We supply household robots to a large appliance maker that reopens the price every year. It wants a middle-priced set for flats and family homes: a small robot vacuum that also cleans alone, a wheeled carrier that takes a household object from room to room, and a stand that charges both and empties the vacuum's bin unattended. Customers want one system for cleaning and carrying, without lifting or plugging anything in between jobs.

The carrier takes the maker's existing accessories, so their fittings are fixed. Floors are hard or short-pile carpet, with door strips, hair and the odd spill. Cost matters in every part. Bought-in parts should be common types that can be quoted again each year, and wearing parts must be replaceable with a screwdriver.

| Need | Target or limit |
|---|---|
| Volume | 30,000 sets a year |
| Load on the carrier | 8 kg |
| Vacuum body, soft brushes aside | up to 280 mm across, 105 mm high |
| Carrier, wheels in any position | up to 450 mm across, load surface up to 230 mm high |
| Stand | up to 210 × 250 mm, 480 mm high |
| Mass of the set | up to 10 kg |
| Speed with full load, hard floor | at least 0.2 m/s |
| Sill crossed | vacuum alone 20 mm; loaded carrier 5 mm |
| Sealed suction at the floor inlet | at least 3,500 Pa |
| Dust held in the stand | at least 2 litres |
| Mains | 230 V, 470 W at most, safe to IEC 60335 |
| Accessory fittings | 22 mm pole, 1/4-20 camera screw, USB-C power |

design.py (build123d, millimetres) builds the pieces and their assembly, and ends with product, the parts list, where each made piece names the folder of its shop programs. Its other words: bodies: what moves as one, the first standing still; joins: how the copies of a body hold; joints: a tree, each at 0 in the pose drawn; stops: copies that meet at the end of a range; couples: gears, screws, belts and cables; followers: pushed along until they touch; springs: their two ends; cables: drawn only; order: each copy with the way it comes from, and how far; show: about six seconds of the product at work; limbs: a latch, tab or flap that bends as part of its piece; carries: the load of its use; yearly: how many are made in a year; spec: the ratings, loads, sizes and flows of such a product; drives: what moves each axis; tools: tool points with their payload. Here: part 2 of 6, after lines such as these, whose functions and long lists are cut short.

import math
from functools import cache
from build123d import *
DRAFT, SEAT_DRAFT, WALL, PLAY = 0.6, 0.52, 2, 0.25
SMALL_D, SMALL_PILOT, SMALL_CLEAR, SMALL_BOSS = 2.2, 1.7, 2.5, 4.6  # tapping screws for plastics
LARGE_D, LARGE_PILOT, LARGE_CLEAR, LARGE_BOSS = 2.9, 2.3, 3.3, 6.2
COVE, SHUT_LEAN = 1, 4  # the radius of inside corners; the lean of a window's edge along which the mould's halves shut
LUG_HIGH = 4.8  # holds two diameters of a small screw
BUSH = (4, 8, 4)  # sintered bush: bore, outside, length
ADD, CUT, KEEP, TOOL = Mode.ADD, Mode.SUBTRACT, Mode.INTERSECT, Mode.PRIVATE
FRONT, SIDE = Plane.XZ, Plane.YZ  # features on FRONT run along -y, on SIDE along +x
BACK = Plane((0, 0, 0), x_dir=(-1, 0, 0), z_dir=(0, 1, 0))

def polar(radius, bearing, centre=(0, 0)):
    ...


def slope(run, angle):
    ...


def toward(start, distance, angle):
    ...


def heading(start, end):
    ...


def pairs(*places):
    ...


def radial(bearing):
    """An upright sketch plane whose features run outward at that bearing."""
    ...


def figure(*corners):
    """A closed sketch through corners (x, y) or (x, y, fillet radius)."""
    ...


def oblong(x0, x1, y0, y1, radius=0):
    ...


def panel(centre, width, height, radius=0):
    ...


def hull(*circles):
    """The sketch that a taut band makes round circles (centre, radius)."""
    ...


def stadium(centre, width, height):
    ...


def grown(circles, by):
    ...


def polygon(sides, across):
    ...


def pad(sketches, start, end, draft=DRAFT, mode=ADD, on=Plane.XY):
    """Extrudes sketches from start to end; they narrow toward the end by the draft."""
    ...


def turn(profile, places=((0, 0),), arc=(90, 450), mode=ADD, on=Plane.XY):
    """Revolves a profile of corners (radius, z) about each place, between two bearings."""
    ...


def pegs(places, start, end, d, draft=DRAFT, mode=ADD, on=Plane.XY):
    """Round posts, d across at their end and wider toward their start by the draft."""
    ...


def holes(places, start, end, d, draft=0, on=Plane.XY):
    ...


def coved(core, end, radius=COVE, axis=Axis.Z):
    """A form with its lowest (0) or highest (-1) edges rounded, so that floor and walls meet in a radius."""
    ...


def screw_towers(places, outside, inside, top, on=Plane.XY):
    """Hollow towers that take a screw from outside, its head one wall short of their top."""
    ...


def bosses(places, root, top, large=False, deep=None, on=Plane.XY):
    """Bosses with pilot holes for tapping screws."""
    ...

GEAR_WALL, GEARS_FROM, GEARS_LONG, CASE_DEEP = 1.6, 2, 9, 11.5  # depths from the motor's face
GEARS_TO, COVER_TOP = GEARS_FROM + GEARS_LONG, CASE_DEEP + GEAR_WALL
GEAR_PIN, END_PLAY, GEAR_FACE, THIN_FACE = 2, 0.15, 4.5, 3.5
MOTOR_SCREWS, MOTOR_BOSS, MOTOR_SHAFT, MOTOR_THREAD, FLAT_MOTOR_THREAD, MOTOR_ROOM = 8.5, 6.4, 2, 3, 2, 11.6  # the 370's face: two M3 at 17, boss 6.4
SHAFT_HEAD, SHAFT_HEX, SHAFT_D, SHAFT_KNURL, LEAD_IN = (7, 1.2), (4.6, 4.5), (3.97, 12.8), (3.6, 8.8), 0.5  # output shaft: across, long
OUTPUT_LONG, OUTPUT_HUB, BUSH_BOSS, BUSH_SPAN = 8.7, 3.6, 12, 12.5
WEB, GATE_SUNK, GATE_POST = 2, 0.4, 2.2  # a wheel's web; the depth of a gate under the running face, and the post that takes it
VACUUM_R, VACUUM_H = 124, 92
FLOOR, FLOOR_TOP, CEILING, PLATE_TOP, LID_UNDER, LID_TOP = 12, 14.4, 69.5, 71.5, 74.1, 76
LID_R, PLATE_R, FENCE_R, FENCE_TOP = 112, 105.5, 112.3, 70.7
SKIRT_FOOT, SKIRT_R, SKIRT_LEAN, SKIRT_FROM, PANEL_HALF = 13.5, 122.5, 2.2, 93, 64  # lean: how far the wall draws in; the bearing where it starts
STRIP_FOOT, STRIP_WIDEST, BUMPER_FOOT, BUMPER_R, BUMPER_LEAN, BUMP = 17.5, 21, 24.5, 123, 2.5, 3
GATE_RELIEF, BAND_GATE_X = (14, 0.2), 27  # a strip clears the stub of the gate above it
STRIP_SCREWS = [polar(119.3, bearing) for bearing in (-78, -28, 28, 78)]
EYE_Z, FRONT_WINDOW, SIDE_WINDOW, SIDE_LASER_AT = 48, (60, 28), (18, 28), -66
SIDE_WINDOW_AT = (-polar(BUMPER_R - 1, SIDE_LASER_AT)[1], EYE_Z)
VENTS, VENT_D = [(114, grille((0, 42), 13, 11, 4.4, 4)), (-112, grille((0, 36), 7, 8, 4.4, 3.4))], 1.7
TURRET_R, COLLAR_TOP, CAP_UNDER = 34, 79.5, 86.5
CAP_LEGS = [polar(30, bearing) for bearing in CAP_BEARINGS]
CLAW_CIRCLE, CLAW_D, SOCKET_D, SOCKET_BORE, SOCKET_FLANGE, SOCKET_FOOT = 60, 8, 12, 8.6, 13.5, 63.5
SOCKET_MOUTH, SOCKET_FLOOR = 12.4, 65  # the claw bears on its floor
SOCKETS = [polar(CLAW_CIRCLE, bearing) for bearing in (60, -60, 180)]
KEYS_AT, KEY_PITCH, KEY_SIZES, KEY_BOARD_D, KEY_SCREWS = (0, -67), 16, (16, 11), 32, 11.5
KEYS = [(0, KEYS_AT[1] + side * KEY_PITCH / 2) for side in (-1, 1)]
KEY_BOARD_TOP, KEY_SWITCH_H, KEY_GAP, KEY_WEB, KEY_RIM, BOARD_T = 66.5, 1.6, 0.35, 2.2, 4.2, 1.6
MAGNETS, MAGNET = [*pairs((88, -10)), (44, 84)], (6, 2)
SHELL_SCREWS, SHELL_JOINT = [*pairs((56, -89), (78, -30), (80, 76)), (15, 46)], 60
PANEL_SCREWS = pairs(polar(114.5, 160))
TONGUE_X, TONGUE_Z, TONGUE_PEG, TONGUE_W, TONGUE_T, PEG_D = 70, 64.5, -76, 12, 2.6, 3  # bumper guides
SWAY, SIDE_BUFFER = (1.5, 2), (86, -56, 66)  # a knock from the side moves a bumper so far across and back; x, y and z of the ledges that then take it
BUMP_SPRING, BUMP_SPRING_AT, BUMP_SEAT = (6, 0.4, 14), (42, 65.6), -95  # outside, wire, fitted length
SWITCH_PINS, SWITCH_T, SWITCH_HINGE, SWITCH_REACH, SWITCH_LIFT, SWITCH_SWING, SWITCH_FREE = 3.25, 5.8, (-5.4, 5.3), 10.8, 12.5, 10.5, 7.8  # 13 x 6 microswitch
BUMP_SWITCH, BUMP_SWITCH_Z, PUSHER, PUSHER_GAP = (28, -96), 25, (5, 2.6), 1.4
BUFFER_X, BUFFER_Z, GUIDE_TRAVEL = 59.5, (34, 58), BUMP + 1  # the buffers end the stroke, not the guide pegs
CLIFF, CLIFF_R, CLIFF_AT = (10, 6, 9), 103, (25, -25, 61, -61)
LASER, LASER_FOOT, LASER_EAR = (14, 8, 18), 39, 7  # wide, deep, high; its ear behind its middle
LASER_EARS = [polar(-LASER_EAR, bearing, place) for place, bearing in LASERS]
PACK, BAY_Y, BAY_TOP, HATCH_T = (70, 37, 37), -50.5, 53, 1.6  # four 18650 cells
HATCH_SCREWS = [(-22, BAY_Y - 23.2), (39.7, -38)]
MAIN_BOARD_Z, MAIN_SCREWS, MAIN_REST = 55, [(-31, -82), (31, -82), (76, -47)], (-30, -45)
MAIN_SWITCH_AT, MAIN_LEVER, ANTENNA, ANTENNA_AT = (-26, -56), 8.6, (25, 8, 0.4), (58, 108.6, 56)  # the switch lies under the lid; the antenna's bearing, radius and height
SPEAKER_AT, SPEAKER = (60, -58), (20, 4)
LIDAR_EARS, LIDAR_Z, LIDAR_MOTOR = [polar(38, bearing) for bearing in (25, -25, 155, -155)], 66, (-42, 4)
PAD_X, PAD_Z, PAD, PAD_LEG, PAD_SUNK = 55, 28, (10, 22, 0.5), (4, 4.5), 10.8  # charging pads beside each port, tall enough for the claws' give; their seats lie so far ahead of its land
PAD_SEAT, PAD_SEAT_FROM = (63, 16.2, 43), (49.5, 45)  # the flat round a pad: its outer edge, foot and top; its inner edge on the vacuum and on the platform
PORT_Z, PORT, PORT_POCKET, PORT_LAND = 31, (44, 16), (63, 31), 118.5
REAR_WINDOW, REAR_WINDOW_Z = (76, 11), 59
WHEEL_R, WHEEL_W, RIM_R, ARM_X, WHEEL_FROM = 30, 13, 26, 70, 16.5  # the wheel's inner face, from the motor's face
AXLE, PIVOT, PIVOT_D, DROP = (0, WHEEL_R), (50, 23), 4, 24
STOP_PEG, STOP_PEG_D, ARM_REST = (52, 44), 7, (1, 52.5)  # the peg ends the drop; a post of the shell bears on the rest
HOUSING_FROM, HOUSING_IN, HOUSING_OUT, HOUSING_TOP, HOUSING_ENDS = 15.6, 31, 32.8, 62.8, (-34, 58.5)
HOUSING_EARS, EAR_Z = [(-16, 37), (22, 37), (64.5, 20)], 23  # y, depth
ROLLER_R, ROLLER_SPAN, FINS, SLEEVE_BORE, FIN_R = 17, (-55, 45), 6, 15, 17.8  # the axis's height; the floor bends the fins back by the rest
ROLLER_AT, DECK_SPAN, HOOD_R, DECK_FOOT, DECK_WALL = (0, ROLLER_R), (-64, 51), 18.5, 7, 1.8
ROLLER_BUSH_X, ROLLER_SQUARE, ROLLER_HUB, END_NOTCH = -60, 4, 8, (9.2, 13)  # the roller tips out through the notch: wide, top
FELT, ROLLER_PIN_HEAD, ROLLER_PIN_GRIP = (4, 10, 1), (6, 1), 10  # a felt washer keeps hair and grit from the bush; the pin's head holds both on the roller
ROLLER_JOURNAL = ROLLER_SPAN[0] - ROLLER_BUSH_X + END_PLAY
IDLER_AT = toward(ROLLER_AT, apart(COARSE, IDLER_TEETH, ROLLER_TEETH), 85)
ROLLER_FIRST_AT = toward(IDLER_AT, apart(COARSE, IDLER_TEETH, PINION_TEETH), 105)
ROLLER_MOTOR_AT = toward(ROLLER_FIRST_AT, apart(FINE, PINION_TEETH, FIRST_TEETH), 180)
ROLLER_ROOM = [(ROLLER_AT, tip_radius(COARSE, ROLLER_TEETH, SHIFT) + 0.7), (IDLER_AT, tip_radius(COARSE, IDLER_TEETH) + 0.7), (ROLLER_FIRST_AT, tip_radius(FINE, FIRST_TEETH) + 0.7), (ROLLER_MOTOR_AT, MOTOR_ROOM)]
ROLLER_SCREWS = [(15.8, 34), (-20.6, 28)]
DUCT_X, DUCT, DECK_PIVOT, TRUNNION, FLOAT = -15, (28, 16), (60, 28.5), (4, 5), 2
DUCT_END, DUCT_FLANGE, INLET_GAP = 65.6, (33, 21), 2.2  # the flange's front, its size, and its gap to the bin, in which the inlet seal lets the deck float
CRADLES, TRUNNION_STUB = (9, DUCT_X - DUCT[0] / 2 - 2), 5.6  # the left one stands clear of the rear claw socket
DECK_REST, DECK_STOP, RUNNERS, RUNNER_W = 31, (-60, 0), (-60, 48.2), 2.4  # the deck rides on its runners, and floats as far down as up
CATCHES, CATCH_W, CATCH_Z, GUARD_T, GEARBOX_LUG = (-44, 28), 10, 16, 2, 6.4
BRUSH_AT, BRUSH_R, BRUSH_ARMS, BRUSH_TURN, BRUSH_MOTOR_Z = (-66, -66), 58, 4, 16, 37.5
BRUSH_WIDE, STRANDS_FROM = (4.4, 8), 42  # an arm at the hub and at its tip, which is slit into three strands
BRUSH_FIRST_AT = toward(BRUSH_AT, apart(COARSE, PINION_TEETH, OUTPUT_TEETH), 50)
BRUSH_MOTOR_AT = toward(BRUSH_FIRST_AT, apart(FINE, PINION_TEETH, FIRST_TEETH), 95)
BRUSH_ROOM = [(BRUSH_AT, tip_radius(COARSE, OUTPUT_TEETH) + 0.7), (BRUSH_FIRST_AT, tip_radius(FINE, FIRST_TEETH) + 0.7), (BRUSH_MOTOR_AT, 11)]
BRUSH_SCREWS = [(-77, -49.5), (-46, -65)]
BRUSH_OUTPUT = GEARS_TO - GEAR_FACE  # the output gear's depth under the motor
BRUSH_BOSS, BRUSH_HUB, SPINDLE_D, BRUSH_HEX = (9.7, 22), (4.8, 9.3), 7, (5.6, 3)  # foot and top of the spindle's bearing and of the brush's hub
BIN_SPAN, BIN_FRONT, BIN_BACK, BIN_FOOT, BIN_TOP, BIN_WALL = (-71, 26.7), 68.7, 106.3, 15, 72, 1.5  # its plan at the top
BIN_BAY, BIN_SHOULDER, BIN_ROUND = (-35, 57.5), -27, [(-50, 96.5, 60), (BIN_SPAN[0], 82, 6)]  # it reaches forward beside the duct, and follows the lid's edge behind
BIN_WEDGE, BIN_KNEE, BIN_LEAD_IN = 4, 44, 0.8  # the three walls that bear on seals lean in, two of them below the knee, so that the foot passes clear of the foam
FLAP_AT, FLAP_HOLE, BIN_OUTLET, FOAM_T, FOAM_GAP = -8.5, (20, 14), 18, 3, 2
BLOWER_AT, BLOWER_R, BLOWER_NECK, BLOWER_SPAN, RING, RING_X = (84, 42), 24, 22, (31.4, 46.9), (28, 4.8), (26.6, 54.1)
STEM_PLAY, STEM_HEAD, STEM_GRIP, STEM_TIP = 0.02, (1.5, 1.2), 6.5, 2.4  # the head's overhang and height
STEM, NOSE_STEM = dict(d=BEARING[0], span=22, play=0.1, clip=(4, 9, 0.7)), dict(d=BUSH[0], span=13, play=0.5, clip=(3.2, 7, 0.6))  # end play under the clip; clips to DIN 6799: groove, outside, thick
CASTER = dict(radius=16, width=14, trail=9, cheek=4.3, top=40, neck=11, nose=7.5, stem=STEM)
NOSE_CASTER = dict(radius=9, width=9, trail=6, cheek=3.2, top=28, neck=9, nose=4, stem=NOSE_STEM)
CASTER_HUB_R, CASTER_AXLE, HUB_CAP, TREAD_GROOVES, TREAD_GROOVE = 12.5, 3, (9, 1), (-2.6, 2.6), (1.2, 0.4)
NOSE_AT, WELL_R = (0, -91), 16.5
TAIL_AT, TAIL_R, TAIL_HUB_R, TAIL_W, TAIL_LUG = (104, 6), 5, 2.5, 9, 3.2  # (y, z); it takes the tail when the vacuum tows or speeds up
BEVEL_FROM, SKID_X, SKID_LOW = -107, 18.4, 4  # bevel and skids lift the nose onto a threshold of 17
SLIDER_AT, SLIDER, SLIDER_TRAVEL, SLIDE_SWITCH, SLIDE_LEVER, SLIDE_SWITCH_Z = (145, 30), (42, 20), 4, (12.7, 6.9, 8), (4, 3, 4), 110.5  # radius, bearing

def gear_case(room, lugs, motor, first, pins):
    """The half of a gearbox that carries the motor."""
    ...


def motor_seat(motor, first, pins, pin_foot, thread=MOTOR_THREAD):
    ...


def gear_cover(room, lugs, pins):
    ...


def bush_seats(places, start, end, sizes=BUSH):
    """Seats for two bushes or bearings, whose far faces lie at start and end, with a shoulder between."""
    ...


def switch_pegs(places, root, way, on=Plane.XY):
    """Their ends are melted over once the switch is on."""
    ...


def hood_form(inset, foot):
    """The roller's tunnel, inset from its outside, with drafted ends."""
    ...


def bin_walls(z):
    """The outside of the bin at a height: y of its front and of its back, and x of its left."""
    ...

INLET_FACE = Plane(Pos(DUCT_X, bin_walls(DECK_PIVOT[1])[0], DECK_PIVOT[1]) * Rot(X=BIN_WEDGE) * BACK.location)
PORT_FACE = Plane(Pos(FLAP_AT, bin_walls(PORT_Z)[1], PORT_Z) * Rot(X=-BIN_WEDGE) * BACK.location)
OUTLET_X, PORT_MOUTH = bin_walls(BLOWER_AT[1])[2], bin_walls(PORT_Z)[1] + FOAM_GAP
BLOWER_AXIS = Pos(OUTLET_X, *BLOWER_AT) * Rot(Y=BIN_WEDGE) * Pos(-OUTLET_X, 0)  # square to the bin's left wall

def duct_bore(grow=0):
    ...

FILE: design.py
def make_brush_deck():
    duct_foot, wall = DECK_PIVOT[1] - DUCT[1] / 2, HOOD_R + DECK_WALL
    with BuildPart() as deck:
        add(hood_form(0, DECK_FOOT))
        pad(oblong(DUCT_X - DUCT[0] / 2 - 0.15, DUCT_X + DUCT[0] / 2 + 0.15, 3, DUCT_END + 1), duct_foot, duct_foot + DUCT[1])
        pad(oblong(DUCT_X - DUCT[0] / 2, DUCT_X + DUCT[0] / 2, HOOD_R, wall + 0.7), duct_foot, DECK_FOOT)
        for end in (1, -1):
            pad(oblong(DUCT_X - DUCT_FLANGE[0] / 2, DUCT_X + DUCT_FLANGE[0] / 2, DUCT_END - 0.2, DUCT_END + 5), duct_foot, DECK_PIVOT[1] + end * DUCT_FLANGE[1] / 2)
        pad(panel((0, 0), 40, 30), -INLET_GAP, 5, 0, CUT, INLET_FACE)
        pegs([DECK_PIVOT], CRADLES[0] + TRUNNION[1] - 2, CRADLES[1] - TRUNNION[1] + 2, TRUNNION[0], 0, on=SIDE)
        pegs([DECK_PIVOT], DUCT_X, CRADLES[0] - 1.85, TRUNNION_STUB, 0, on=SIDE)
        for y, z in ROLLER_SCREWS:  # lugs for the gearbox
            pad(oblong(DECK_SPAN[1] - GEARBOX_LUG, DECK_SPAN[1] + 0.4, min(y - 3, 10), max(y + 3, -10)), DECK_FOOT, z + 3)
        pad([panel((x, 0), CATCH_W, 2 * wall + 2.4) for x in CATCHES], DECK_FOOT, CATCH_Z)
        pad(oblong(-30, 30, 0, 50), DECK_SPAN[1], DECK_SPAN[1] + 1, 0, CUT, SIDE)
        add(hood_form(DECK_WALL, DECK_FOOT - 1), mode=CUT)
        add(duct_bore(), mode=CUT)
        pad(oblong(DUCT_X - DUCT[0] / 2 + 3.5, DUCT_X + DUCT[0] / 2 - 3.5, HOOD_R - 4, HOOD_R - 0.1), ROLLER_R, DECK_PIVOT[1], 1, CUT)  # blunts the duct's sill
        pad(oblong(DECK_SPAN[0] + 1, ROLLER_BUSH_X + BUSH[2], -5.8, 5.8), ROLLER_R + HOOD_R + 0.3, ROLLER_R)  # saddle over the bush
        pad(oblong(DECK_SPAN[0] + DECK_WALL + 0.6, ROLLER_BUSH_X + BUSH[2] - 2, -4.2, 4.2), ROLLER_R - 1, ROLLER_R + HOOD_R - 1, mode=CUT)
        holes([ROLLER_AT], ROLLER_BUSH_X, ROLLER_BUSH_X + BUSH[2] + 1, BUSH[1], on=SIDE)
        pad(figure((-4.4, 0), (4.4, 0), (4, ROLLER_R + 4, 3.9), (-4, ROLLER_R + 4, 3.9)), DECK_SPAN[1] - 5, DECK_SPAN[1] + 1, 0, CUT, SIDE)
        pad(panel((DECK_SPAN[0], 0), 2 * DECK_WALL + 1, END_NOTCH[0]), DECK_FOOT - 1, END_NOTCH[1], mode=CUT)
        holes(ROLLER_SCREWS, DECK_SPAN[1] + 1, DECK_SPAN[1] - GEARBOX_LUG - 0.2, SMALL_PILOT, on=SIDE)
    return deck.part


HOOK_Y, HOOK_Z, HOOK_W, BARB = HOOD_R + DECK_WALL + 1.4, CATCH_Z - 0.25, 7, 0.8  # inner face of the guard's snap arms, where their barbs start at 45 degrees, and their width at the root
LIP_Y, LIP = 15.6, (96, DECK_FOOT, 1)


def at_catches(profile):
    """A profile (y from the arm's inner face, z) at each of the guard's four arms, which narrow toward their barbs."""
    blocks = [(pad(panel((x, 0), HOOK_W, 60), DECK_FOOT - GUARD_T, CATCH_Z + 5, SHUT_LEAN, TOOL), side) for x in CATCHES for side in (1, -1)]
    return [block & pad(figure(*((side * (HOOK_Y + y), z) for y, z in profile)), *DECK_SPAN, 0, TOOL, SIDE) for block, side in blocks]


def hook_windows():
    under = DECK_FOOT - GUARD_T
    return at_catches([(-2, under), (0.3, under), (0, HOOK_Z), (-BARB, HOOK_Z + BARB), (-2 + slope(HOOK_Z + BARB - under, SHUT_LEAN), HOOK_Z + BARB)])


def make_roller_guard():
    under, top = DECK_FOOT - GUARD_T, CATCH_Z + 4
    with BuildPart() as guard:
        pad(oblong(DECK_SPAN[0], DECK_SPAN[1] - 0.5, -HOOK_Y - 3, HOOK_Y + 3, 3), under, DECK_FOOT, 0)
        pad(oblong(ROLLER_SPAN[0] - 0.7, ROLLER_SPAN[1] + 0.7, -LIP_Y, LIP_Y + LIP[2], 1.5), under - 1, DECK_FOOT + 1, 0, CUT)
        ramp = pad(figure((-15, under), (-2, 0, 8), (5, 0, 12), (HOOK_Y, under)), *DECK_SPAN, 0, TOOL, SIDE)  # the side brush's tips pass under its front
        add([runner & ramp for runner in pad([panel((x, 0), RUNNER_W, 3 * HOOK_Y) for x in RUNNERS], under, 0, mode=TOOL)])
        add(at_catches([(-BARB, under), (1.6, under), (1, top), (0.15, top), (-BARB, HOOK_Z + BARB + 0.4)]))
        add(hook_windows(), mode=CUT)
        pad(oblong(ROLLER_BUSH_X - 1.8, ROLLER_BUSH_X + BUSH[2] - 0.2, -5.6, 5.6), DECK_FOOT, ROLLER_R - 0.1)  # saddle under the bush; it covers the notch
        pad(oblong(ROLLER_BUSH_X - 0.2, ROLLER_BUSH_X + BUSH[2] - 1.8, -4, 4), ROLLER_R, DECK_FOOT + 0.5, mode=CUT)
        holes([ROLLER_AT], ROLLER_BUSH_X - 0.2, ROLLER_BUSH_X + BUSH[2] + 1, BUSH[1], on=SIDE)
        holes([ROLLER_AT], ROLLER_BUSH_X - 3, ROLLER_BUSH_X + 1, ROLLER_PIN_HEAD[0] + 0.6, on=SIDE)
    return guard.part


def make_guard_lip():
    with BuildPart() as lip:
        extrude(panel((0, 0), *LIP[:2], 0.8), LIP[2])
    return lip.part


def make_roller_core():
    """Along x: two webs and a row of discs carry the sleeve."""
    left, right, radius = ROLLER_SPAN[1], ROLLER_SPAN[0], SLEEVE_BORE / 2
    with BuildPart() as core:
        turn([(0, right), (radius, right + 0.15), (radius, left - 0.15), (0, left)], on=SIDE)
        bays = 7
        length = (left - right - WALL) / bays
        for way in (1, -1):
            plans = [oblong(right + WALL + k * length, right + (k + 1) * length, side * 0.8, side * (radius + 2), COVE + 0.2) for k in range(bays) for side in (1, -1)]
            add([coved(bay, -(way < 0)) for bay in pad(plans, way * (radius + 0.5), way * 1.1, 1, TOOL)], mode=CUT)
        pegs([(0, 0)], right + 1, right + ROLLER_PIN_GRIP + 2, 2 * OUTPUT_HUB, 0, on=SIDE)
        holes([(0, 0)], right - 1, right + ROLLER_PIN_GRIP + 0.5, SHAFT_KNURL[0] - 0.05, on=SIDE)
        holes([(0, 0)], right, right + 0.15, SHAFT_KNURL[0] - 0.05, 45, SIDE)
        pad(polygon(4, ROLLER_SQUARE).rotate(Axis.Z, 45), left - 0.2, DECK_SPAN[1] + 4, 0, on=SIDE)
    return core.part


def make_roller_pin():
    """From the head's seat: the hardened journal, whose shoulder stops on the roller's core, and a knurled end."""
    (across, high), tip = ROLLER_PIN_HEAD, -ROLLER_JOURNAL - ROLLER_PIN_GRIP
    with BuildPart() as pin:
        turn([(0, 0), (across / 2, 0), (across / 2, high, 0.3), (0, high)])
        pegs([(0, 0)], 0, -ROLLER_JOURNAL, SHAFT_D[0], 0)
        pegs([(0, 0)], -ROLLER_JOURNAL, tip, SHAFT_KNURL[0], 0)
        chamfer(pin.edges().group_by(Axis.Z)[0], LEAD_IN)
    return pin.part


def make_roller_sleeve():
    """Along z, with fins that lean back from their roots."""
    with BuildPart() as sleeve:
        with BuildSketch():
            Circle(SLEEVE_BORE / 2 + 2)
            add([figure((8, -1.2), (*toward((0, 0), FIN_R, 4), 0.3), (*toward((0, 0), FIN_R, 7.6), 0.3), (8, 1.2)).rotate(Axis.Z, k * 360 / FINS) for k in range(FINS)])
            Circle(SLEEVE_BORE / 2 - 0.3, mode=CUT)  # stretched over the core
        extrude(amount=ROLLER_SPAN[1] - ROLLER_SPAN[0])
    return sleeve.part


def make_roller_case():
    with BuildPart() as case:
        gear_case(ROLLER_ROOM, ROLLER_SCREWS, ROLLER_MOTOR_AT, ROLLER_FIRST_AT, [ROLLER_FIRST_AT, IDLER_AT])
        pegs([ROLLER_AT], GEAR_WALL - 0.2, GEARS_TO - GEAR_FACE - END_PLAY, ROLLER_HUB + 3.4)
        holes([ROLLER_AT], CASE_DEEP, -1, ROLLER_HUB + 0.1, DRAFT)
        holes(ROLLER_SCREWS, CASE_DEEP + 1, -1, SMALL_CLEAR - 0.1, DRAFT)
    return case.part


def make_roller_cover():
    with BuildPart() as cover:
        gear_cover(ROLLER_ROOM, ROLLER_SCREWS, [ROLLER_FIRST_AT, IDLER_AT])
        pegs([ROLLER_AT], CASE_DEEP + 0.2, GEARS_TO + END_PLAY, 7, 0)
        holes([ROLLER_AT], GEARS_TO, COVER_TOP + 1, 4.1)
    return cover.part


def make_brush_cover():
    """Seen from the motor's side, which is z = 0; y is the vacuum's -y."""
    flip = lambda places: [(x, -y) for x, y in places]
    (motor, first), lugs = flip([BRUSH_MOTOR_AT, BRUSH_FIRST_AT]), flip(BRUSH_SCREWS)
    with BuildPart() as cover:
        pad(hull((flip([BRUSH_AT])[0], BRUSH_ROOM[0][1] + 0.5), (motor, 12.4), *((lug, 3.2) for lug in lugs)), 0, GEAR_WALL, 0)
        pegs(flip([BRUSH_AT]), GEAR_WALL - 0.2, BRUSH_OUTPUT - END_PLAY, 6.6)  # holds the brush gear down
        holes(flip([BRUSH_AT]), BRUSH_OUTPUT, GEAR_WALL, 3.4, DRAFT)
        motor_seat(motor, first, [first], -1, FLAT_MOTOR_THREAD)
        holes(lugs, -1, GEAR_WALL + 1, SMALL_CLEAR)
    return cover.part


BRUSH_ARM = [(5, BRUSH_HUB[0] + 1.4), (19, BRUSH_HUB[0] + 1.4, 12), (38, 0.1, 22), (50, 0.1, 14), (BRUSH_R, 0.6)]  # down from the hub, along the floor, its tip turned up


def make_side_brush():
    """One screw from below holds it on the spindle's hexagon. Its soft tips flick past the nose caster when that swings toward them."""
    line, thick, (foot, top) = BRUSH_ARM, 1.4, BRUSH_HUB
    with BuildPart() as brush:
        turn([(0, foot), (6, foot), (8.5, foot + 1), (8.5, foot + 3.4), (6, top), (0, top)])
        arm = figure(*line, *((r, z + thick, *rest) for r, z, *rest in line[::-1]))
        root, tip = (wide / 2 for wide in BRUSH_WIDE)
        fan = pad(figure((0, -root), (BRUSH_R + 1, -tip), (BRUSH_R + 1, tip), (0, root)), -1, top, 0, TOOL)
        slits = pad([oblong(STRANDS_FROM, BRUSH_R + 2, side * (tip / 3 - 0.5), side * (tip / 3 + 0.5)) for side in (1, -1)], -1, top, 0, TOOL)
        strands = (pad(arm, -tip, tip, 0, TOOL, FRONT) & fan) - slits
        add([strands.rotate(Axis.Z, k * 360 / BRUSH_ARMS) for k in range(BRUSH_ARMS)])
        pad(polygon(6, BRUSH_HEX[0] + 0.1), top, top - BRUSH_HEX[1], 0, CUT)
        holes([(0, 0)], 0, top, SMALL_CLEAR)
    return brush.part


# ================================================================ casters
def caster_hood(radius, width, trail, cheek, top, neck, nose, stem):
    """The stem stands on z, the wheel trails toward +x."""
    half, axle, seat = width / 2 + 0.3 + cheek, (trail, radius), top - STEM_GRIP
    crown, shoulder = radius * 0.66, stem["d"] / 2 + 0.8
    side_view = hull((axle, nose), ((trail * 0.3, top - 3 - crown), crown))
    with BuildPart() as hood:
        for way in (1, -1):
            pad(side_view, 0, way * half, 1.5, on=FRONT)
        fillet([edge for edge in hood.edges() if abs(abs(edge.center().Y) - half) < 0.01], cheek * 0.6)
        turn([(0, seat), (neck / 2, seat), (neck / 2, top - 0.7), (shoulder, top - 0.7), (shoulder, top), (0, top)])
        pad(panel((trail, 0), 4 * radius, width + 0.9), radius - nose - 1, seat, mode=CUT)
        holes([(0, 0)], seat - 1, top + 1, stem["d"] - 2 * STEM_PLAY)
        holes([axle], -half - 1, half + 1, CASTER_AXLE - 0.04, on=FRONT)
        if nose > HUB_CAP[0] / 2 + 2:
            for way in (1, -1):
                holes([axle], way * (half + 1), way * (half - HUB_CAP[1]), HUB_CAP[0] + 0.2, on=FRONT)
    return hood.part


def make_caster_hood():
    return caster_hood(**CASTER)


def make_nose_fork():
    return caster_hood(**NOSE_CASTER)


def caster_wheel(radius, width, edge):
    """About z, with a web in the middle."""
    half = width / 2
    upper = [(CASTER_AXLE / 2 + 0.06, 0), (CASTER_AXLE / 2 + 0.12, half), (3.4, half), (3.5, half - 0.5), (3.6, 1), (radius - 2.2, 1), (radius - 2.1, half - 0.5), (radius - 0.15, half - 0.5, edge)]
    with BuildPart() as wheel:
        turn([*upper, (radius, 0), *((r, -z, *rest) for r, z, *rest in upper[:0:-1])])
    return wheel.part


def make_nose_wheel():
    return caster_wheel(NOSE_CASTER["radius"], NOSE_CASTER["width"], 1.4)


def make_tail_roller():
    """Its hub bears on the lugs; the faces, one of which takes the gate, lie back."""
    half, bore = TAIL_W / 2, CASTER_AXLE / 2
    end = [(bore + 0.14, half, 0), (TAIL_HUB_R, half, 0), (TAIL_HUB_R + 0.1, half - GATE_SUNK, 0), (TAIL_R - 0.2, half - GATE_SUNK, 0.8)]
    with BuildPart() as roller:
        turn([(bore + 0.08, 0), *end, (TAIL_R, 0), *((r, -z, radius) for r, z, radius in end[::-1])])
    return roller.part


def make_caster_hub():
    """Closed faces on both sides; the tyre keys into two grooves between them."""
    half = CASTER["width"] / 2
    upper = [(CASTER_AXLE / 2 + 0.06, 0), (CASTER_AXLE / 2 + 0.13, half), (4, half), (CASTER_HUB_R, half - 0.6), (CASTER_HUB_R, half - 2.4), (4.2, half - 3), (4.2, 1.5), (CASTER_HUB_R - 0.5, 1.1)]
    with BuildPart() as hub:
        turn([*upper, *((r, -z) for r, z in upper[:0:-1])])
    return hub.part


def make_caster_tyre():
    half, radius = CASTER["width"] / 2 - 0.7, CASTER["radius"]
    with BuildPart() as tyre:
        turn([(4, half - 1), (CASTER_HUB_R - 0.5, half - 1), (CASTER_HUB_R - 0.5, half), (radius, half, 3), (radius, -half, 3), (CASTER_HUB_R - 0.5, -half), (CASTER_HUB_R - 0.5, 1 - half), (4, 1 - half)])
        for z in TREAD_GROOVES:
            turn([(radius - TREAD_GROOVE[1], z), (radius + TREAD_GROOVE[1], z - TREAD_GROOVE[0]), (radius + TREAD_GROOVE[1], z + TREAD_GROOVE[0])], mode=CUT)
        add(make_caster_hub(), mode=CUT)
    return tyre.part


def make_hub_cap():
    with BuildPart() as cap:
        with BuildSketch():
            Circle(HUB_CAP[0] / 2)
        extrude(amount=HUB_CAP[1])
    return cap.part


def groove_height(sizes):
    return STEM_GRIP + sizes["span"] + sizes["play"]


def stem_shank(sizes):
    """Its radius, its head's radius, and its length."""
    return (sizes["d"] - STEM_PLAY) / 2, sizes["d"] / 2 + STEM_HEAD[0], groove_height(sizes) + STEM_TIP


def swivel_stem(sizes):
    (radius, head, long), low, clip = stem_shank(sizes), groove_height(sizes), sizes["clip"]
    groove, high = clip[0] / 2, low + clip[2] + 0.05
    with BuildPart() as stem:
        turn([(0, -STEM_HEAD[1]), (head, -STEM_HEAD[1], 0.4), (head, 0), (radius, 0), (radius, low), (groove, low), (groove, high), (radius, high), (radius, long - 0.3), (radius - 0.3, long), (0, long)])
    return stem.part


def make_caster_stem():
    return swivel_stem(STEM)


def make_nose_stem():
    return swivel_stem(NOSE_STEM)

# ================================================================ vacuum: chassis and skin
def at_bearing(sketch, radius, bearing):
    """A sketch drawn about the origin, moved out to that radius and turned to that bearing."""
    return sketch.moved(Rot(Z=bearing) * Pos(0, -radius))


def switch_posts(place, root, top):
    spots = pairs(*((place[0] + side * SWITCH_PINS, place[1]) for side in (1, -1)))
    pegs(spots, root - 0.2, top, 3.8)
    switch_pegs(spots, top, 1)

def bay_outline(grow):
    return panel((0, BAY_Y), PACK[0] + 1.6 + 2 * grow, PACK[1] + 1.6 + 2 * grow, 1.5 + grow)


def hatch_sketch(plate, screws, grow):
    """A plate with a round ear at each screw."""
    return plate.fuse(*(stadium(screw, 8.4 + 2 * grow, 8.4 + 2 * grow) for screw in screws)).clean().face()


def ring_cradle(x, root, way):
    """A rib that holds half of one of the blower's rubber rings."""
    middle, y, z = (BLOWER_AXIS * Pos(x + RING[1] / 2, 0, -way * 10)).position.X, *tuple((BLOWER_AXIS * Pos(x + RING[1] / 2, 0)).position)[1:]
    back = min(y + RING[0] / 2 + 2, math.sqrt(LID_R**2 - (middle + 1.2) ** 2) if way < 0 else SKIRT_R)  # the shell's passes the rear panel's rim
    rib = pad(oblong(middle - 1.2, middle + 1.2, y - RING[0] / 2 - 2.5, back), root - way * 0.2, z - way * 0.3, mode=TOOL)
    add(rib - pegs([(0, 0)], x - 2, x + RING[1] + 2, RING[0] - 0.4, 0, TOOL, Plane(BLOWER_AXIS * SIDE.location)))


def fence_radius(z):
    return FENCE_R - 0.05 - 0.55 * (z - FLOOR_TOP + 0.2) / (FENCE_TOP - FLOOR_TOP + 0.2)


def nose_bevel():
    rise = STRIP_FOOT - FLOOR + 1
    wedge = pad(figure((BEVEL_FROM, FLOOR), (BEVEL_FROM - rise, FLOOR + rise), (BEVEL_FROM - 2 * rise, FLOOR)), -41, 41, 0, TOOL, SIDE)
    return wedge & pad(oblong(-40, 40, -130, -90), FLOOR, FLOOR + rise + 1, SHUT_LEAN, TOOL)


def skids(x, thick, *profile):
    """Two fins under the floor, with a profile (y, z) from front to back."""
    ramp = pad(figure(*profile, (profile[-1][0], FLOOR + 1), (profile[0][0], FLOOR + 1)), -30, 30, 0, TOOL, SIDE)
    add([fin & ramp for fin in pad([panel((at, 0), thick, 2 * VACUUM_R) for at in (x, -x)], FLOOR + 0.5, 0, mode=TOOL)])


def make_chassis():
    """The moulded floor that carries every module."""
    root, well_top = FLOOR_TOP - 0.2, NOSE_CASTER["top"]
    with BuildPart() as chassis:
        turn([(0, FLOOR), (FENCE_R - 2, FLOOR), (FENCE_R, FLOOR_TOP), (0, FLOOR_TOP)])
        turn([(100, FLOOR), (SKIRT_R - 3.3, FLOOR), (SKIRT_R - 2.3, FLOOR + 1), (SKIRT_R - 2.3, FLOOR_TOP), (100, FLOOR_TOP)], arc=(SKIRT_FROM + 1, 359 - SKIRT_FROM))
        # the fence behind the bumper, open to its sensors and tongues
        fence = turn([(FENCE_R - 2.4, root), (fence_radius(root), root), (fence_radius(FENCE_TOP), FENCE_TOP), (FENCE_R - 1.85, FENCE_TOP)], mode=TOOL)
        fence &= pad(oblong(-130, 130, -130, HOUSING_ENDS[0] - 1), root, FENCE_TOP + 1, mode=TOOL)
        add(fence)
        pad(oblong(-48, 48, -130, -90), FENCE_TOP + 1, BUMPER_FOOT, mode=CUT)
        pad(at_bearing(panel((0, 0), LASER[0] + 2, 12), FENCE_R, SIDE_LASER_AT), FENCE_TOP + 1, LASER_FOOT - 0.5, mode=CUT)
        pad([panel((x, -90), TONGUE_W + 2 * SWAY[0] + 1, 34) for x in (TONGUE_X, -TONGUE_X)], FENCE_TOP + 1, TONGUE_Z - 0.15, mode=CUT)
        pad(at_bearing(oblong(-13.5, 13.5, -2.2, 0), ANTENNA_AT[1], ANTENNA_AT[0]), root, ANTENNA_AT[2] + 5, SEAT_DRAFT)  # a flat for the antenna
        # beams beside the wheels, with notches that keep the arms' pivots in
        for side in (1, -1):
            pad(oblong(side * (ARM_X - 3.3), side * (ARM_X - 0.2), -27, PIVOT[0]), root, PIVOT[1] - 3)
            pad(oblong(side * (ARM_X - 5), side * (ARM_X - 0.1), PIVOT[0] - 4.5, PIVOT[0] + 4.5), root, PIVOT[1] + 1.5)
            pad(panel((PIVOT[0], PIVOT[1] + 4), PIVOT_D + 0.1, PIVOT_D + 8, PIVOT_D / 2), side * (ARM_X - 3.6), side * (ARM_X + 1), 0, CUT, SIDE)
        bosses(pairs(*((ARM_X + depth, y) for y, depth in HOUSING_EARS)), FLOOR_TOP, EAR_Z, True)
        # brush deck's cradles and rest, the bin's rails, the blower's cradles
        pad([panel((x, DECK_PIVOT[0]), 3, TRUNNION[0] + 5) for x in CRADLES], root, DECK_PIVOT[1] + 2)
        pad(panel((DECK_PIVOT[0], DECK_PIVOT[1] + 4), TRUNNION[0] + 0.2, TRUNNION[0] + 8.1, TRUNNION[0] / 2 + 0.05), CRADLES[1] - 3, CRADLES[0] + 3, 0, CUT, SIDE)
        pad(panel((DUCT_X, DECK_REST), DUCT[0] - 4, 1.6), root, DECK_PIVOT[1] - DUCT[1] / 2 - (DECK_PIVOT[0] - DECK_REST + 0.8) * math.sin(math.radians(FLOAT)))
        pad([oblong(x - 0.8, x + 0.8, BIN_FRONT + 4, 92) for x in (-50, 15)], root, BIN_FOOT, 0)
        pad(oblong(BIN_SPAN[0] - 1.5, BIN_SPAN[0] + 0.55, BIN_BAY[1] + 4, BIN_BAY[1] + 13), root, BIN_FOOT + 16)
        pad([oblong(-60, -46, BIN_BAY[1] - 1.6, BIN_BAY[1] + 0.4), oblong(10, 20, BIN_FRONT - 0.4, BIN_FRONT + 1.6)], root, BIN_FOOT + 8)
        for x in RING_X:
            ring_cradle(x, FLOOR_TOP, 1)
        heel = (BLOWER_AXIS * Pos(RING_X[1] + RING[1], 0, -BLOWER_NECK / 2 - 0.5)).position
        pad(panel((heel.X + 0.7, heel.Y), 2, 10), root, heel.Z)  # bears the push of the blower's seal
        # battery bay, caster well and the side brush's gear pocket
        pad(bay_outline(WALL), root, BAY_TOP)
        pegs([NOSE_AT], root, well_top + WALL, 2 * (WELL_R + WALL))
        pegs([NOSE_AT], well_top + 1, well_top + NOSE_STEM["span"], BUSH_BOSS)
        pocket_top = BRUSH_MOTOR_Z - GEAR_WALL
        pad(hull(*grown(BRUSH_ROOM, DECK_WALL + 0.2)), root, pocket_top)
        add(coved(pad(hull(*grown(BRUSH_ROOM, 0.2)), pocket_top + 0.1, FLOOR_TOP, mode=TOOL), 0), mode=CUT)
        bosses(BRUSH_SCREWS, FLOOR_TOP, pocket_top)
        pegs([BRUSH_FIRST_AT], root, BRUSH_MOTOR_Z - GEARS_TO - END_PLAY, 4.4)
        holes([BRUSH_FIRST_AT], pocket_top, BRUSH_MOTOR_Z - 16.6, GEAR_PIN + 0.04)
        pegs([BRUSH_AT], root, BRUSH_BOSS[1], BUSH_BOSS)
        pegs([BRUSH_AT], FLOOR + 0.2, BRUSH_BOSS[0], BUSH_BOSS)
        # posts for board, switches and sensors
        pegs(MAIN_SCREWS, root, MAIN_BOARD_Z - 7, 7)
        bosses(MAIN_SCREWS, MAIN_BOARD_Z - 7, MAIN_BOARD_Z, deep=6)
        pegs([MAIN_REST], BAY_TOP - 0.2, MAIN_BOARD_Z, 3, 0)
        switch_posts(BUMP_SWITCH, FLOOR_TOP, BUMP_SWITCH_Z)
        bosses(LASER_EARS[:2], well_top + WALL, LASER_FOOT)
        bosses(LASER_EARS[2:], FLOOR_TOP, LASER_FOOT)
        pad([at_bearing(panel((0, 0), CLIFF[0] + 2.6, CLIFF[1] + 2.6, 1), CLIFF_R, bearing) for bearing in CLIFF_AT], root, FLOOR_TOP + 2.8, 0)
        pegs([SPEAKER_AT], root, FLOOR_TOP + 2.8, SPEAKER[0] + 3, 0)
        pad(hatch_sketch(bay_outline(2.6), HATCH_SCREWS, 1.6), root, FLOOR_TOP + 1, 0)
        pegs(HATCH_SCREWS, FLOOR_TOP + 1, FLOOR_TOP + 7, SMALL_BOSS)
        pad([hull((tower, 4.2), (toward((0, 0), FENCE_R - 4.7, heading((0, 0), tower)), 4.2)) for tower in SHELL_SCREWS[:2]], root, SHELL_JOINT)  # webs that close narrow gaps
        pad(oblong(-8, 8, NOSE_AT[1] + 10, BAY_Y - PACK[1] / 2 - 1.5), root, well_top + WALL)
        pad(oblong(-8, 8, 1.5 - FENCE_R, NOSE_AT[1] - 10), root, BUMPER_FOOT)
        screw_towers(SHELL_SCREWS, FLOOR, FLOOR_TOP, SHELL_JOINT)
        add(pad(oblong(-34, 34, -FENCE_R, BEVEL_FROM + 1), root, STRIP_FOOT, mode=TOOL) & drum(lambda z: FENCE_R, 1))
        add(nose_bevel(), mode=CUT)
        skids(SKID_X, 2.2, (BEVEL_FROM + 0.5, FLOOR), (-88, SKID_LOW, 6), (-82, SKID_LOW, 2), (-80, FLOOR))
        tail, low = TAIL_AT[0], TAIL_AT[1] - 3.6
        skids((TAIL_W + TAIL_LUG) / 2 + 0.2, TAIL_LUG, (tail - 14, FLOOR), (tail - 3.5, low, 3), (tail + 3.5, low, 3), (tail + 5, FLOOR))
        holes([TAIL_AT], -TAIL_W, TAIL_W, CASTER_AXLE - 0.04, on=SIDE)
        # from below: openings, bays and seats
        pad([oblong(side * (ARM_X - 0.2), side * (ARM_X + HOUSING_IN), HOUSING_ENDS[0] + 2, PIVOT[0] - 5, 2) for side in (1, -1)] + [oblong(DECK_SPAN[0] - 1.5, DECK_SPAN[1] + COVER_TOP + 2.3, -26.5, 26.5, 2)], FLOOR - 1, FLOOR_TOP + 0.05, 0, CUT)
        add(coved(pad(bay_outline(0), FLOOR, BAY_TOP - WALL, mode=TOOL), -1), mode=CUT)
        pad(hatch_sketch(bay_outline(1.2), HATCH_SCREWS, 0.2), FLOOR - 1, FLOOR + HATCH_T, 0, CUT)
        holes(HATCH_SCREWS, FLOOR, FLOOR_TOP + 5.6, SMALL_PILOT)
        pad(panel((6, BAY_Y + PACK[1] / 2 - 3.5), 12, 6, 2), BAY_TOP - WALL - 2, BAY_TOP + 1, 0, CUT)  # the pack's lead
        add(coved(pegs([NOSE_AT], FLOOR - 1, well_top, 2 * WELL_R, mode=TOOL), -1), mode=CUT)
        bush_seats([NOSE_AT], well_top, well_top + NOSE_STEM["span"])
        holes([BRUSH_AT], BRUSH_BOSS[1] + 1, BRUSH_HUB[1], SPINDLE_D + 0.2, DRAFT)
        holes(MAIN_SCREWS, FLOOR - 1, MAIN_BOARD_Z - 8.5, 3.8, DRAFT)
        pad([at_bearing(panel((0, 0), CLIFF[0] + 0.2, CLIFF[1] + 0.2), CLIFF_R, bearing) for bearing in CLIFF_AT], FLOOR_TOP + 3, FLOOR_TOP, 0, CUT)
        pad([at_bearing(panel((0, 0), CLIFF[0] - 2, CLIFF[1] - 2), CLIFF_R, bearing) for bearing in CLIFF_AT], FLOOR - 1, FLOOR_TOP + 1, 0, CUT)
        holes([SPEAKER_AT], FLOOR_TOP + 3, FLOOR_TOP, SPEAKER[0] + 0.2)
        holes([SPEAKER_AT, *(polar(5.5, 60 * k, SPEAKER_AT) for k in range(6))], FLOOR - 1, FLOOR_TOP + 1, 3)
        holes(PANEL_SCREWS, FLOOR - 1, FLOOR_TOP + 1, SMALL_CLEAR)
        holes(PANEL_SCREWS, FLOOR - 1, FLOOR_TOP - WALL, SMALL_BOSS)
    return chassis.part


def skirt_radius(z):
    return SKIRT_R - SKIRT_LEAN * (z - SKIRT_FOOT) / (LID_TOP - SKIRT_FOOT)


def rear_form(inset, foot):
    """The rear wall with its rim round the lid, as a solid, inset from the outside."""
    rim = LID_TOP - 0.5 - inset
    return turn([(0, foot), (skirt_radius(foot) - inset, foot), (skirt_radius(rim) - inset, rim, 3 - inset), (LID_R + 0.6 + inset, rim), (LID_R + 0.4 + inset, PLATE_TOP - inset), (0, PLATE_TOP - inset)], mode=TOOL)


def bin_outline(grow, z=BIN_TOP):
    """The bin's plan at a height, grown from its outside."""
    (front, back, left), out = bin_walls(z), grow - slope(BIN_TOP - z, DRAFT)
    right, bay_x, bay_y, corner = BIN_SPAN[0] - out, BIN_BAY[0] + out, BIN_BAY[1] - out, 3.5 + grow
    (x, y, sweep), (_, end, tight) = BIN_ROUND
    return figure(
        (right, bay_y, corner), (bay_x, bay_y, corner), (bay_x, front - grow, 1.5 - grow), (left + grow, front - grow, corner), (left + grow, back + grow, corner),
        (BIN_SHOULDER - 0.2 * out, back + grow, 10 + grow), (x - out / 2, y + 0.9 * out, sweep + grow), (right, end + out / 2, tight + grow))


def bin_form(inset):
    sections = [bin_outline(-inset, z).moved(Pos(Z=z)) for z in (BIN_FOOT + inset, BIN_KNEE, BIN_TOP)]
    if not inset:
        sections[:1] = [bin_outline(-BIN_LEAD_IN, BIN_FOOT).moved(Pos(Z=BIN_FOOT)), bin_outline(0, BIN_FOOT + BIN_LEAD_IN).moved(Pos(Z=BIN_FOOT + BIN_LEAD_IN))]
    return loft(sections, ruled=True, mode=TOOL).solid()


def panel_outline(grow):
    half = PANEL_HALF + grow
    return figure((-half - 0.8, 0), (half + 0.8, 0), (half, LID_TOP + 2), (-half, LID_TOP + 2))


def keys_outline(grow):
    return hull(*((key, d / 2 + grow) for key, d in zip(KEYS, KEY_SIZES)))


def make_top_shell():
    root = CEILING + 0.2
    with BuildPart() as shell:
        add(rear_form(0, SKIRT_FOOT) - rear_form(WALL, SKIRT_FOOT - 1))
        pad(oblong(-130, 130, -130, polar(SKIRT_R, SKIRT_FROM)[1] + 0.3), SKIRT_FOOT - 1, LID_TOP, mode=CUT)
        pad(panel_outline(0.2), 80, 130, 0, CUT, BACK)
        pegs([(0, 0)], CEILING, PLATE_TOP, 2 * PLATE_R, 0)
        turn([(100, CEILING), (LID_R, CEILING), (LID_R, PLATE_TOP), (100, PLATE_TOP)], arc=(135, 225))
        collar = TURRET_R + 0.3
        turn([(0, CEILING), (collar + 2, CEILING), (collar + 2, PLATE_TOP), (collar + slope(COLLAR_TOP - PLATE_TOP, DRAFT), PLATE_TOP, COVE), (collar, COLLAR_TOP), (0, COLLAR_TOP)])
        add(coved(pegs([(0, 0)], CEILING - 1, COLLAR_TOP - WALL, 2 * TURRET_R - 3.2, mode=TOOL), -1, 0.3), mode=CUT)  # the cap's screws lie close beside it
        holes([(0, 0)], COLLAR_TOP - 3, COLLAR_TOP + 1, 54.4)
        holes(CAP_LEGS, COLLAR_TOP - 3, COLLAR_TOP + 1, SMALL_CLEAR)
        pad([bin_outline(0.4), oblong(BIN_SHOULDER - 6, FLAP_AT + FLAP_SEAL[0][0] / 2 + 1, BIN_BACK - 10, BIN_BACK + 10)], CEILING - 0.05, PLATE_TOP + 0.05, 0, CUT)
        # under the plate
        bosses(SHELL_SCREWS, CEILING, SHELL_JOINT, True)
        key_screws = pairs((KEY_SCREWS, KEYS_AT[1]))
        pegs(LIDAR_EARS + key_screws, PLATE_TOP - 0.2, LID_UNDER - 0.2, SMALL_BOSS, 0)
        bosses(LIDAR_EARS, CEILING, LIDAR_Z, deep=6.6)
        bosses(key_screws, CEILING, KEY_BOARD_TOP, deep=6.1)
        pad(panel(MAIN_SWITCH_AT, SLIDE_LEVER[0] + SLIDER_TRAVEL + 1.2, SLIDE_LEVER[1] + 1.6, 0.6), CEILING - 1, PLATE_TOP + 1, 0, CUT)
        pad(keys_outline(KEY_WEB), CEILING - 1, PLATE_TOP + 1, 0, CUT)
        pegs(SOCKETS, root, SOCKET_FLOOR, SOCKET_D + 3.8)
        pegs(SOCKETS, PLATE_TOP - 0.2, LID_UNDER - 0.2, SOCKET_D + 3.8, 0)
        holes(SOCKETS, SOCKET_FOOT - 1, LID_TOP, SOCKET_D - 0.04)
        pegs(MAGNETS, root, CEILING - 1.4, MAGNET[0] + 3, 0)
        holes(MAGNETS, PLATE_TOP + 1, PLATE_TOP - MAGNET[1], MAGNET[0] + 0.15)
        pegs(SHELL_SCREWS[:2] + pairs((TONGUE_X, TONGUE_PEG)), CEILING, PLATE_TOP, LARGE_BOSS + 0.3, 0)
        pad([oblong(x - 4.9, x + 4.9, BUMP_SEAT - 3.05, BUMP_SEAT + 2, 0.5) for x, _ in pairs(BUMP_SPRING_AT)], CEILING, PLATE_TOP, 0)
        pegs(pairs((TONGUE_X, TONGUE_PEG)), root, TONGUE_Z + TONGUE_T + 0.15, 5.6, 0)
        pegs(pairs((TONGUE_X, TONGUE_PEG)), CEILING, TONGUE_Z, PEG_D, 0)
        for side in (1, -1):
            spring_seat(side * BUMP_SPRING_AT[0], BUMP_SEAT, root, BUMP_SPRING_AT[1] - 3.4)
        pad([panel((x, DECK_PIVOT[0]), 2.2, 7) for x in CRADLES], root, DECK_PIVOT[1] + TRUNNION[0] / 2 + 0.2)  # keep the trunnions in
        for side in (1, -1):  # the posts that stand on the wheel arms, each on a rib from its screw
            screw = SHELL_SCREWS[2]
            pad(panel((side * screw[0], ARM_REST[0]), 7, 2.4), root, ARM_REST[1])
            pad(oblong(side * (screw[0] - 0.8), side * (screw[0] + 0.8), screw[1] + 2.5, 18), root, SHELL_JOINT + 2)
        pad(panel(DECK_STOP, 2, 8), root, ROLLER_R + HOOD_R + DECK_WALL + DECK_PIVOT[0] * math.sin(math.radians(FLOAT)))
        for x in RING_X[1:]:
            ring_cradle(x, CEILING, -1)
        for bearing, spots in VENTS:  # cored straight across
            holes([(polar(SKIRT_R, bearing + math.degrees(along / SKIRT_R))[1], z) for along, z in spots], math.copysign(130, bearing), math.copysign(90, bearing), VENT_D, on=SIDE)
    return shell.part


def spring_seat(x, face, root, end):
    """A channel, open to the front, that takes the back of a bumper spring."""
    pad(oblong(x - 4.8, x + 4.8, face - 3, face + 1.8, 0.5), root, end)
    pad(oblong(x - BUMP_SPRING[0] / 2 - 0.25, x + BUMP_SPRING[0] / 2 + 0.25, face - 6, face + 0.04), end + math.copysign(0.1, end - root), root + math.copysign(0.2, end - root), mode=CUT)


def pad_recesses(land, inner, grow=0):
    """Two flat seats, each with a ramp at 45 degrees on either side, up which a leaf slides without catching."""
    (outer, foot, top), seat, wider = PAD_SEAT, land - PAD_SUNK - grow, grow * math.tan(math.radians(22.5))
    plan = [(inner - wider - 12, seat + 12), (inner - wider, seat), (outer + wider, seat), (outer + wider + 12, seat + 12)]
    band = pad(oblong(-90, 90, foot - grow * 0.7 - 0.1, top + grow * 0.7 + 0.1), seat + 12, seat - 1, mode=TOOL, on=BACK)
    return [band & pad(figure(*((side * x, y) for x, y in plan)), 0, 50, 0, TOOL) for side in (1, -1)]


PAD_LEGS = [PAD_Z + side * (PAD[1] - PAD[2]) / 2 for side in (1, -1)]


def pad_slots(land):
    """They grip the pads' legs; their mouths make room for the bends."""
    seat, spots = land - PAD_SUNK, pairs(*((PAD_X, z) for z in PAD_LEGS))
    pad([panel(spot, PAD_LEG[0] - 0.08, PAD[2] - 0.08) for spot in spots], seat + 1, seat - PAD_LEG[1], 0, CUT, BACK)
    pad([panel((x, z - math.copysign(0.3, z - PAD_Z)), PAD_LEG[0] + 0.3, PAD[2] + 0.7) for x, z in spots], seat + 1, seat - 0.55, 0, CUT, BACK)


def make_rear_panel():
    """Carries the emptying port, the charging pads and the window for the dock's beacon."""
    pocket, bore, rim = lambda grow: panel((0, PORT_Z), PORT_POCKET[0] + 2 * grow, PORT_POCKET[1] + 1.4 * grow, 7 + grow / 2), panel((0, PORT_Z), *PORT, 4), LID_TOP - 0.5
    with BuildPart() as rear:
        turn([(SKIRT_R - WALL, SKIRT_FOOT), (SKIRT_R, SKIRT_FOOT), (skirt_radius(rim), rim, 3), (LID_R + 0.6, rim), (LID_R + 0.6, rim - 1.5), (skirt_radius(rim - WALL) - WALL, rim - WALL, 1)])
        pad(panel_outline(0.25), 125, 80, mode=KEEP, on=BACK)
        add(pad(pocket(1.7), SKIRT_R, PORT_LAND - WALL - 0.5, mode=TOOL, on=BACK) & drum(skirt_radius, 0.7))
        pad(pocket(1.55), PORT_LAND - 0.1, PORT_LAND - WALL - 0.5, 0, on=BACK)
        pad(pocket(0), SKIRT_R + 1, PORT_LAND, mode=CUT, on=BACK)
        pad(panel((0, PORT_Z), PORT[0] + 4, PORT[1] + 4, 6), PORT_LAND - 1, PORT_MOUTH - 1, on=BACK)
        pad(panel((FLAP_AT, 0), PORT[0] + 8, PORT[1] + 8), FOAM_GAP, -1, 0, CUT, PORT_FACE)
        pad(bore, PORT_LAND + 1, PORT_MOUTH + WALL, mode=CUT, on=BACK)
        pad(panel((-FLAP_AT, PORT_Z), FLAP_SEAL[1][0], PORT[1] - 0.4, 4), PORT_MOUTH + WALL + 0.1, PORT_MOUTH - 2, 0, CUT, BACK)
        for x, y in PANEL_SCREWS:
            lug = pad(hull(((x, y), 2.6), ((x, y + 12), 2.9)), FLOOR_TOP, FLOOR_TOP + LUG_HIGH, 0, TOOL)
            add(lug & rear_form(1, SKIRT_FOOT))
        holes(PANEL_SCREWS, FLOOR, FLOOR_TOP + LUG_HIGH + 1, SMALL_PILOT)
        seat = PORT_LAND - PAD_SUNK
        add([wall & drum(skirt_radius, 0.7) for wall in pad_recesses(PORT_LAND, PAD_SEAT_FROM[0], WALL)])
        add([plinth - drum(skirt_radius, 0.7) for plinth in pad([oblong(x - 6, x + 6, *PAD_SEAT[1:], 0.5) for x in (PAD_X, -PAD_X)], seat - 5, seat, mode=TOOL, on=BACK)])
        add(pad_recesses(PORT_LAND, PAD_SEAT_FROM[0]), mode=CUT)
        pad_slots(PORT_LAND)
        pad(stadium((0, REAR_WINDOW_Z), *REAR_WINDOW), 108, 130, 0, CUT, BACK)
    return rear.part


def curved_pane(centre, size, corner, radius_at, sunk, wall, on, lap=1.2):
    """A dark window that fills an opening in a round wall, with a rim that is glued behind the wall."""
    outline = lambda grow: pad(panel(centre, size[0] + grow, size[1] + grow, corner + grow / 2), 60, 220, 0, TOOL, on)
    with BuildPart() as pane:
        add(outline(-0.2) & drum(radius_at, sunk))
        add(outline(4) & drum(radius_at, wall))
        add(drum(radius_at, wall + lap), mode=CUT)
    return pane.part


def make_rear_window():
    return curved_pane((0, REAR_WINDOW_Z), REAR_WINDOW, REAR_WINDOW[1] / 2, skirt_radius, 0.3, WALL, BACK)


def drum(radius_at, inset, span=(0, 230)):
    """The solid inside a leaning wall."""
    return turn([(0, span[0]), *((radius_at(z) - inset, z) for z in span), (0, span[1])], mode=TOOL)


def bumper_radius(z):
    return BUMPER_R - BUMPER_LEAN * (z - BUMPER_FOOT) / (LID_UNDER - BUMPER_FOOT)


def bumper_form(inset, foot):
    top = LID_UNDER - 0.4 - inset * 0.76
    return turn([(0, foot), (bumper_radius(foot) - inset, foot), (bumper_radius(top - 0.8) - inset, top - 0.8, 2.8 - inset), (LID_R - 3, top), (0, top)], mode=TOOL)


def bumper_fittings(inside, tongue_x, tongue_z, peg, spring, seat, switch, switch_z):
    """What a bumper carries on its inside: guide tongues, spring spigots and pushers for its switches.
    A pusher ends in a ramp, so that a knock from the side presses that side's lever as far as one from the front does."""
    wall_at = lambda x, z: math.sqrt(inside(z) ** 2 - x**2)
    spring_face = BUMP_SPRING[2] - seat
    tip, face = switch[0] + toward(SWITCH_HINGE, SWITCH_REACH, SWITCH_LIFT)[0], switch[1] - SWITCH_FREE - PUSHER_GAP
    ramp = [(tip + across, face + across * (BUMP - SWAY[1]) / SWAY[0]) for across in (-PUSHER[0], PUSHER[0])]
    parts = pad([panel((x, tongue_z + TONGUE_T / 2), TONGUE_W + 0.3, TONGUE_T + 0.3) for x in (tongue_x, -tongue_x)], wall_at(tongue_x - TONGUE_W, tongue_z), abs(peg) - 6, mode=TOOL, on=FRONT)
    parts += pegs(pairs(spring), wall_at(spring[0] - 5, spring[1]) + 1, spring_face, BUMP_SPRING[0] + 0.6, mode=TOOL, on=FRONT)
    parts += pegs(pairs(spring), spring_face + 0.5, spring_face - 8, BUMP_SPRING[0] - 1.6, mode=TOOL, on=FRONT)
    for side in (1, -1):
        rib = pad(panel((side * tip, switch_z + SWITCH_T / 2), PUSHER[0] + 0.3, PUSHER[1] + 0.3), wall_at(tip - 3, switch_z) + 1, -ramp[1][1], mode=TOOL, on=FRONT)
        parts.append(rib & pad(figure(*((side * x, y) for x, y in (*ramp, (ramp[1][0], face - 40), (ramp[0][0], face - 40)))), switch_z, switch_z + SWITCH_T, 0, TOOL))
    return parts


def guide_slots(x, y, grow=0):
    """Their V centres the bumper on its pegs, and turns a knock from the side into a stroke that works the switches."""
    corners = [(0, 0), *pairs((1.2 * SWAY[0], 1.2 * SWAY[1]), (1.2 * SWAY[0], GUIDE_TRAVEL))]
    return [hull(*(((side * x + across, y - back), (PEG_D + 0.2 + grow) / 2) for across, back in corners)) for side in (1, -1)]


def side_buffers(x, y, z, within, behind):
    """Two level ledges that lead a knock from the side into the wall behind a bumper."""
    ledges = [pad(oblong(side * x, side * 220, z - 1.6, z + 1.6), abs(y) + 70, abs(y), mode=TOOL, on=FRONT) for side in (1, -1)]
    return [(ledge & within) - behind.moved(Pos(side * SWAY[0], -SWAY[1])) for ledge, side in zip(ledges, (1, -1))]


def buffers(x, heights, radius, within, behind, on=FRONT):
    """Two ribs that lead a knock from a wall of that radius into the wall behind it."""
    root = math.sqrt(radius**2 - x**2)
    return [(rib & within) - behind for rib in pad([oblong(at - 0.9, at + 0.9, *heights) for at in (x, -x)], root, root - 20, mode=TOOL, on=on)]


def wall_lugs(places, foot):
    """Screw lugs that run forward into a bumper's wall."""
    return pad([hull(((x, y), 2.4), ((x, y - 26), 2.8)) for x, y in places], foot, foot + LUG_HIGH, 0, TOOL)


def make_bumper():
    with BuildPart() as bumper:
        add(bumper_form(0, BUMPER_FOOT))
        add(pad(stadium((0, EYE_Z - 1), FRONT_WINDOW[0] + 9, FRONT_WINDOW[1] + 10), 100, 130, 0, TOOL, FRONT) - drum(bumper_radius, 0.5), mode=CUT)  # bezel
        add(bumper_form(WALL + 0.2, BUMPER_FOOT - 1), mode=CUT)
        holes([(0, 0)], CEILING, LID_TOP, 2 * LID_R - 5.9)
        pad(oblong(-130, 130, 0, 130), 0, 100, 0, CUT)
        inner = drum(bumper_radius, 1.2)
        fittings = bumper_fittings(lambda z: bumper_radius(z) - WALL, TONGUE_X, TONGUE_Z, TONGUE_PEG, BUMP_SPRING_AT, BUMP_SEAT, BUMP_SWITCH, BUMP_SWITCH_Z)
        add([part & inner for part in fittings + wall_lugs(STRIP_SCREWS, BUMPER_FOOT)])
        add(buffers(BUFFER_X, BUFFER_Z, BUMPER_R, inner, drum(fence_radius, 0).moved(Pos(0, -BUMP))))
        add(side_buffers(*SIDE_BUFFER, inner, drum(fence_radius, 0)))
        holes(STRIP_SCREWS, BUMPER_FOOT - 1, BUMPER_FOOT + 5, SMALL_PILOT)
        pad(guide_slots(TONGUE_X, TONGUE_PEG), TONGUE_Z - 1, TONGUE_Z + TONGUE_T + 1, 0, CUT)
        pad(stadium((0, EYE_Z), *FRONT_WINDOW), 110, 130, 0, CUT, FRONT)
        pad(panel(SIDE_WINDOW_AT, *SIDE_WINDOW, 4), 95, 130, 0, CUT, radial(-90))
    return bumper.part


def make_front_window():
    return curved_pane((0, EYE_Z), FRONT_WINDOW, FRONT_WINDOW[1] / 2, bumper_radius, 0.9, WALL + 0.2, FRONT)


def make_side_window():
    return curved_pane(SIDE_WINDOW_AT, SIDE_WINDOW, 4, bumper_radius, 0.6, WALL + 0.2, radial(-90))


def strip_screw_seats(places, foot, top, outside):
    add([peg & outside for peg in pegs(places, foot + 0.01, top, 6.2, mode=TOOL)])
    holes(places, foot - 1, top - WALL, 4.5, DRAFT)
    holes(places, top - WALL - 1, top + 1, SMALL_CLEAR)


def make_bumper_strip():
    outside = [(VACUUM_R - 2, STRIP_FOOT, 1.5), (VACUUM_R, STRIP_WIDEST - 0.3), (VACUUM_R, STRIP_WIDEST + 0.3), (BUMPER_R, BUMPER_FOOT)]
    with BuildPart() as strip:
        turn([(116.2, STRIP_FOOT), *outside, (BUMPER_R - 1.9, BUMPER_FOOT), (BUMPER_R - 2.1, STRIP_FOOT + 1.8), (116.2, STRIP_FOOT + 1.8)], arc=(-89, 89))
        strip_screw_seats(STRIP_SCREWS, STRIP_FOOT, BUMPER_FOOT, drum(lambda z: VACUUM_R, 2.3))
        pad(panel((0, -BUMPER_R), GATE_RELIEF[0], 10), BUMPER_FOOT + 1, BUMPER_FOOT - GATE_RELIEF[1], 0, CUT)
    return strip.part

def make_lid():
    with BuildPart() as lid:
        turn([(0, LID_UNDER), (LID_R, LID_UNDER), (LID_R, LID_TOP, 0.8), (0, LID_TOP)])
        turn([(PLATE_R - 3, LID_UNDER), (PLATE_R - 3, PLATE_TOP), (PLATE_R - 1.8, PLATE_TOP), (PLATE_R - 1.8, LID_UNDER)], arc=(-132, 160))  # rests on the shell
        pegs(MAGNETS, LID_UNDER, PLATE_TOP, MAGNET[0] + 2.4, 0)
        holes(MAGNETS, PLATE_TOP - 1, PLATE_TOP + MAGNET[1], MAGNET[0] + 0.15)
        holes([(0, 0)], PLATE_TOP, LID_TOP + 1, 2 * TURRET_R + 1.4)
        holes(SOCKETS, PLATE_TOP, LID_TOP + 1, SOCKET_FLANGE + 0.5)
        for key, d in zip(KEYS, KEY_SIZES):
            holes([key], PLATE_TOP, LID_TOP + 1, d + 0.6)
        pad(at_bearing(stadium((0, 0), 20, 10), LID_R, -125), LID_UNDER - 0.1, LID_TOP + 1, 0, CUT)  # finger notch
    return lid.part
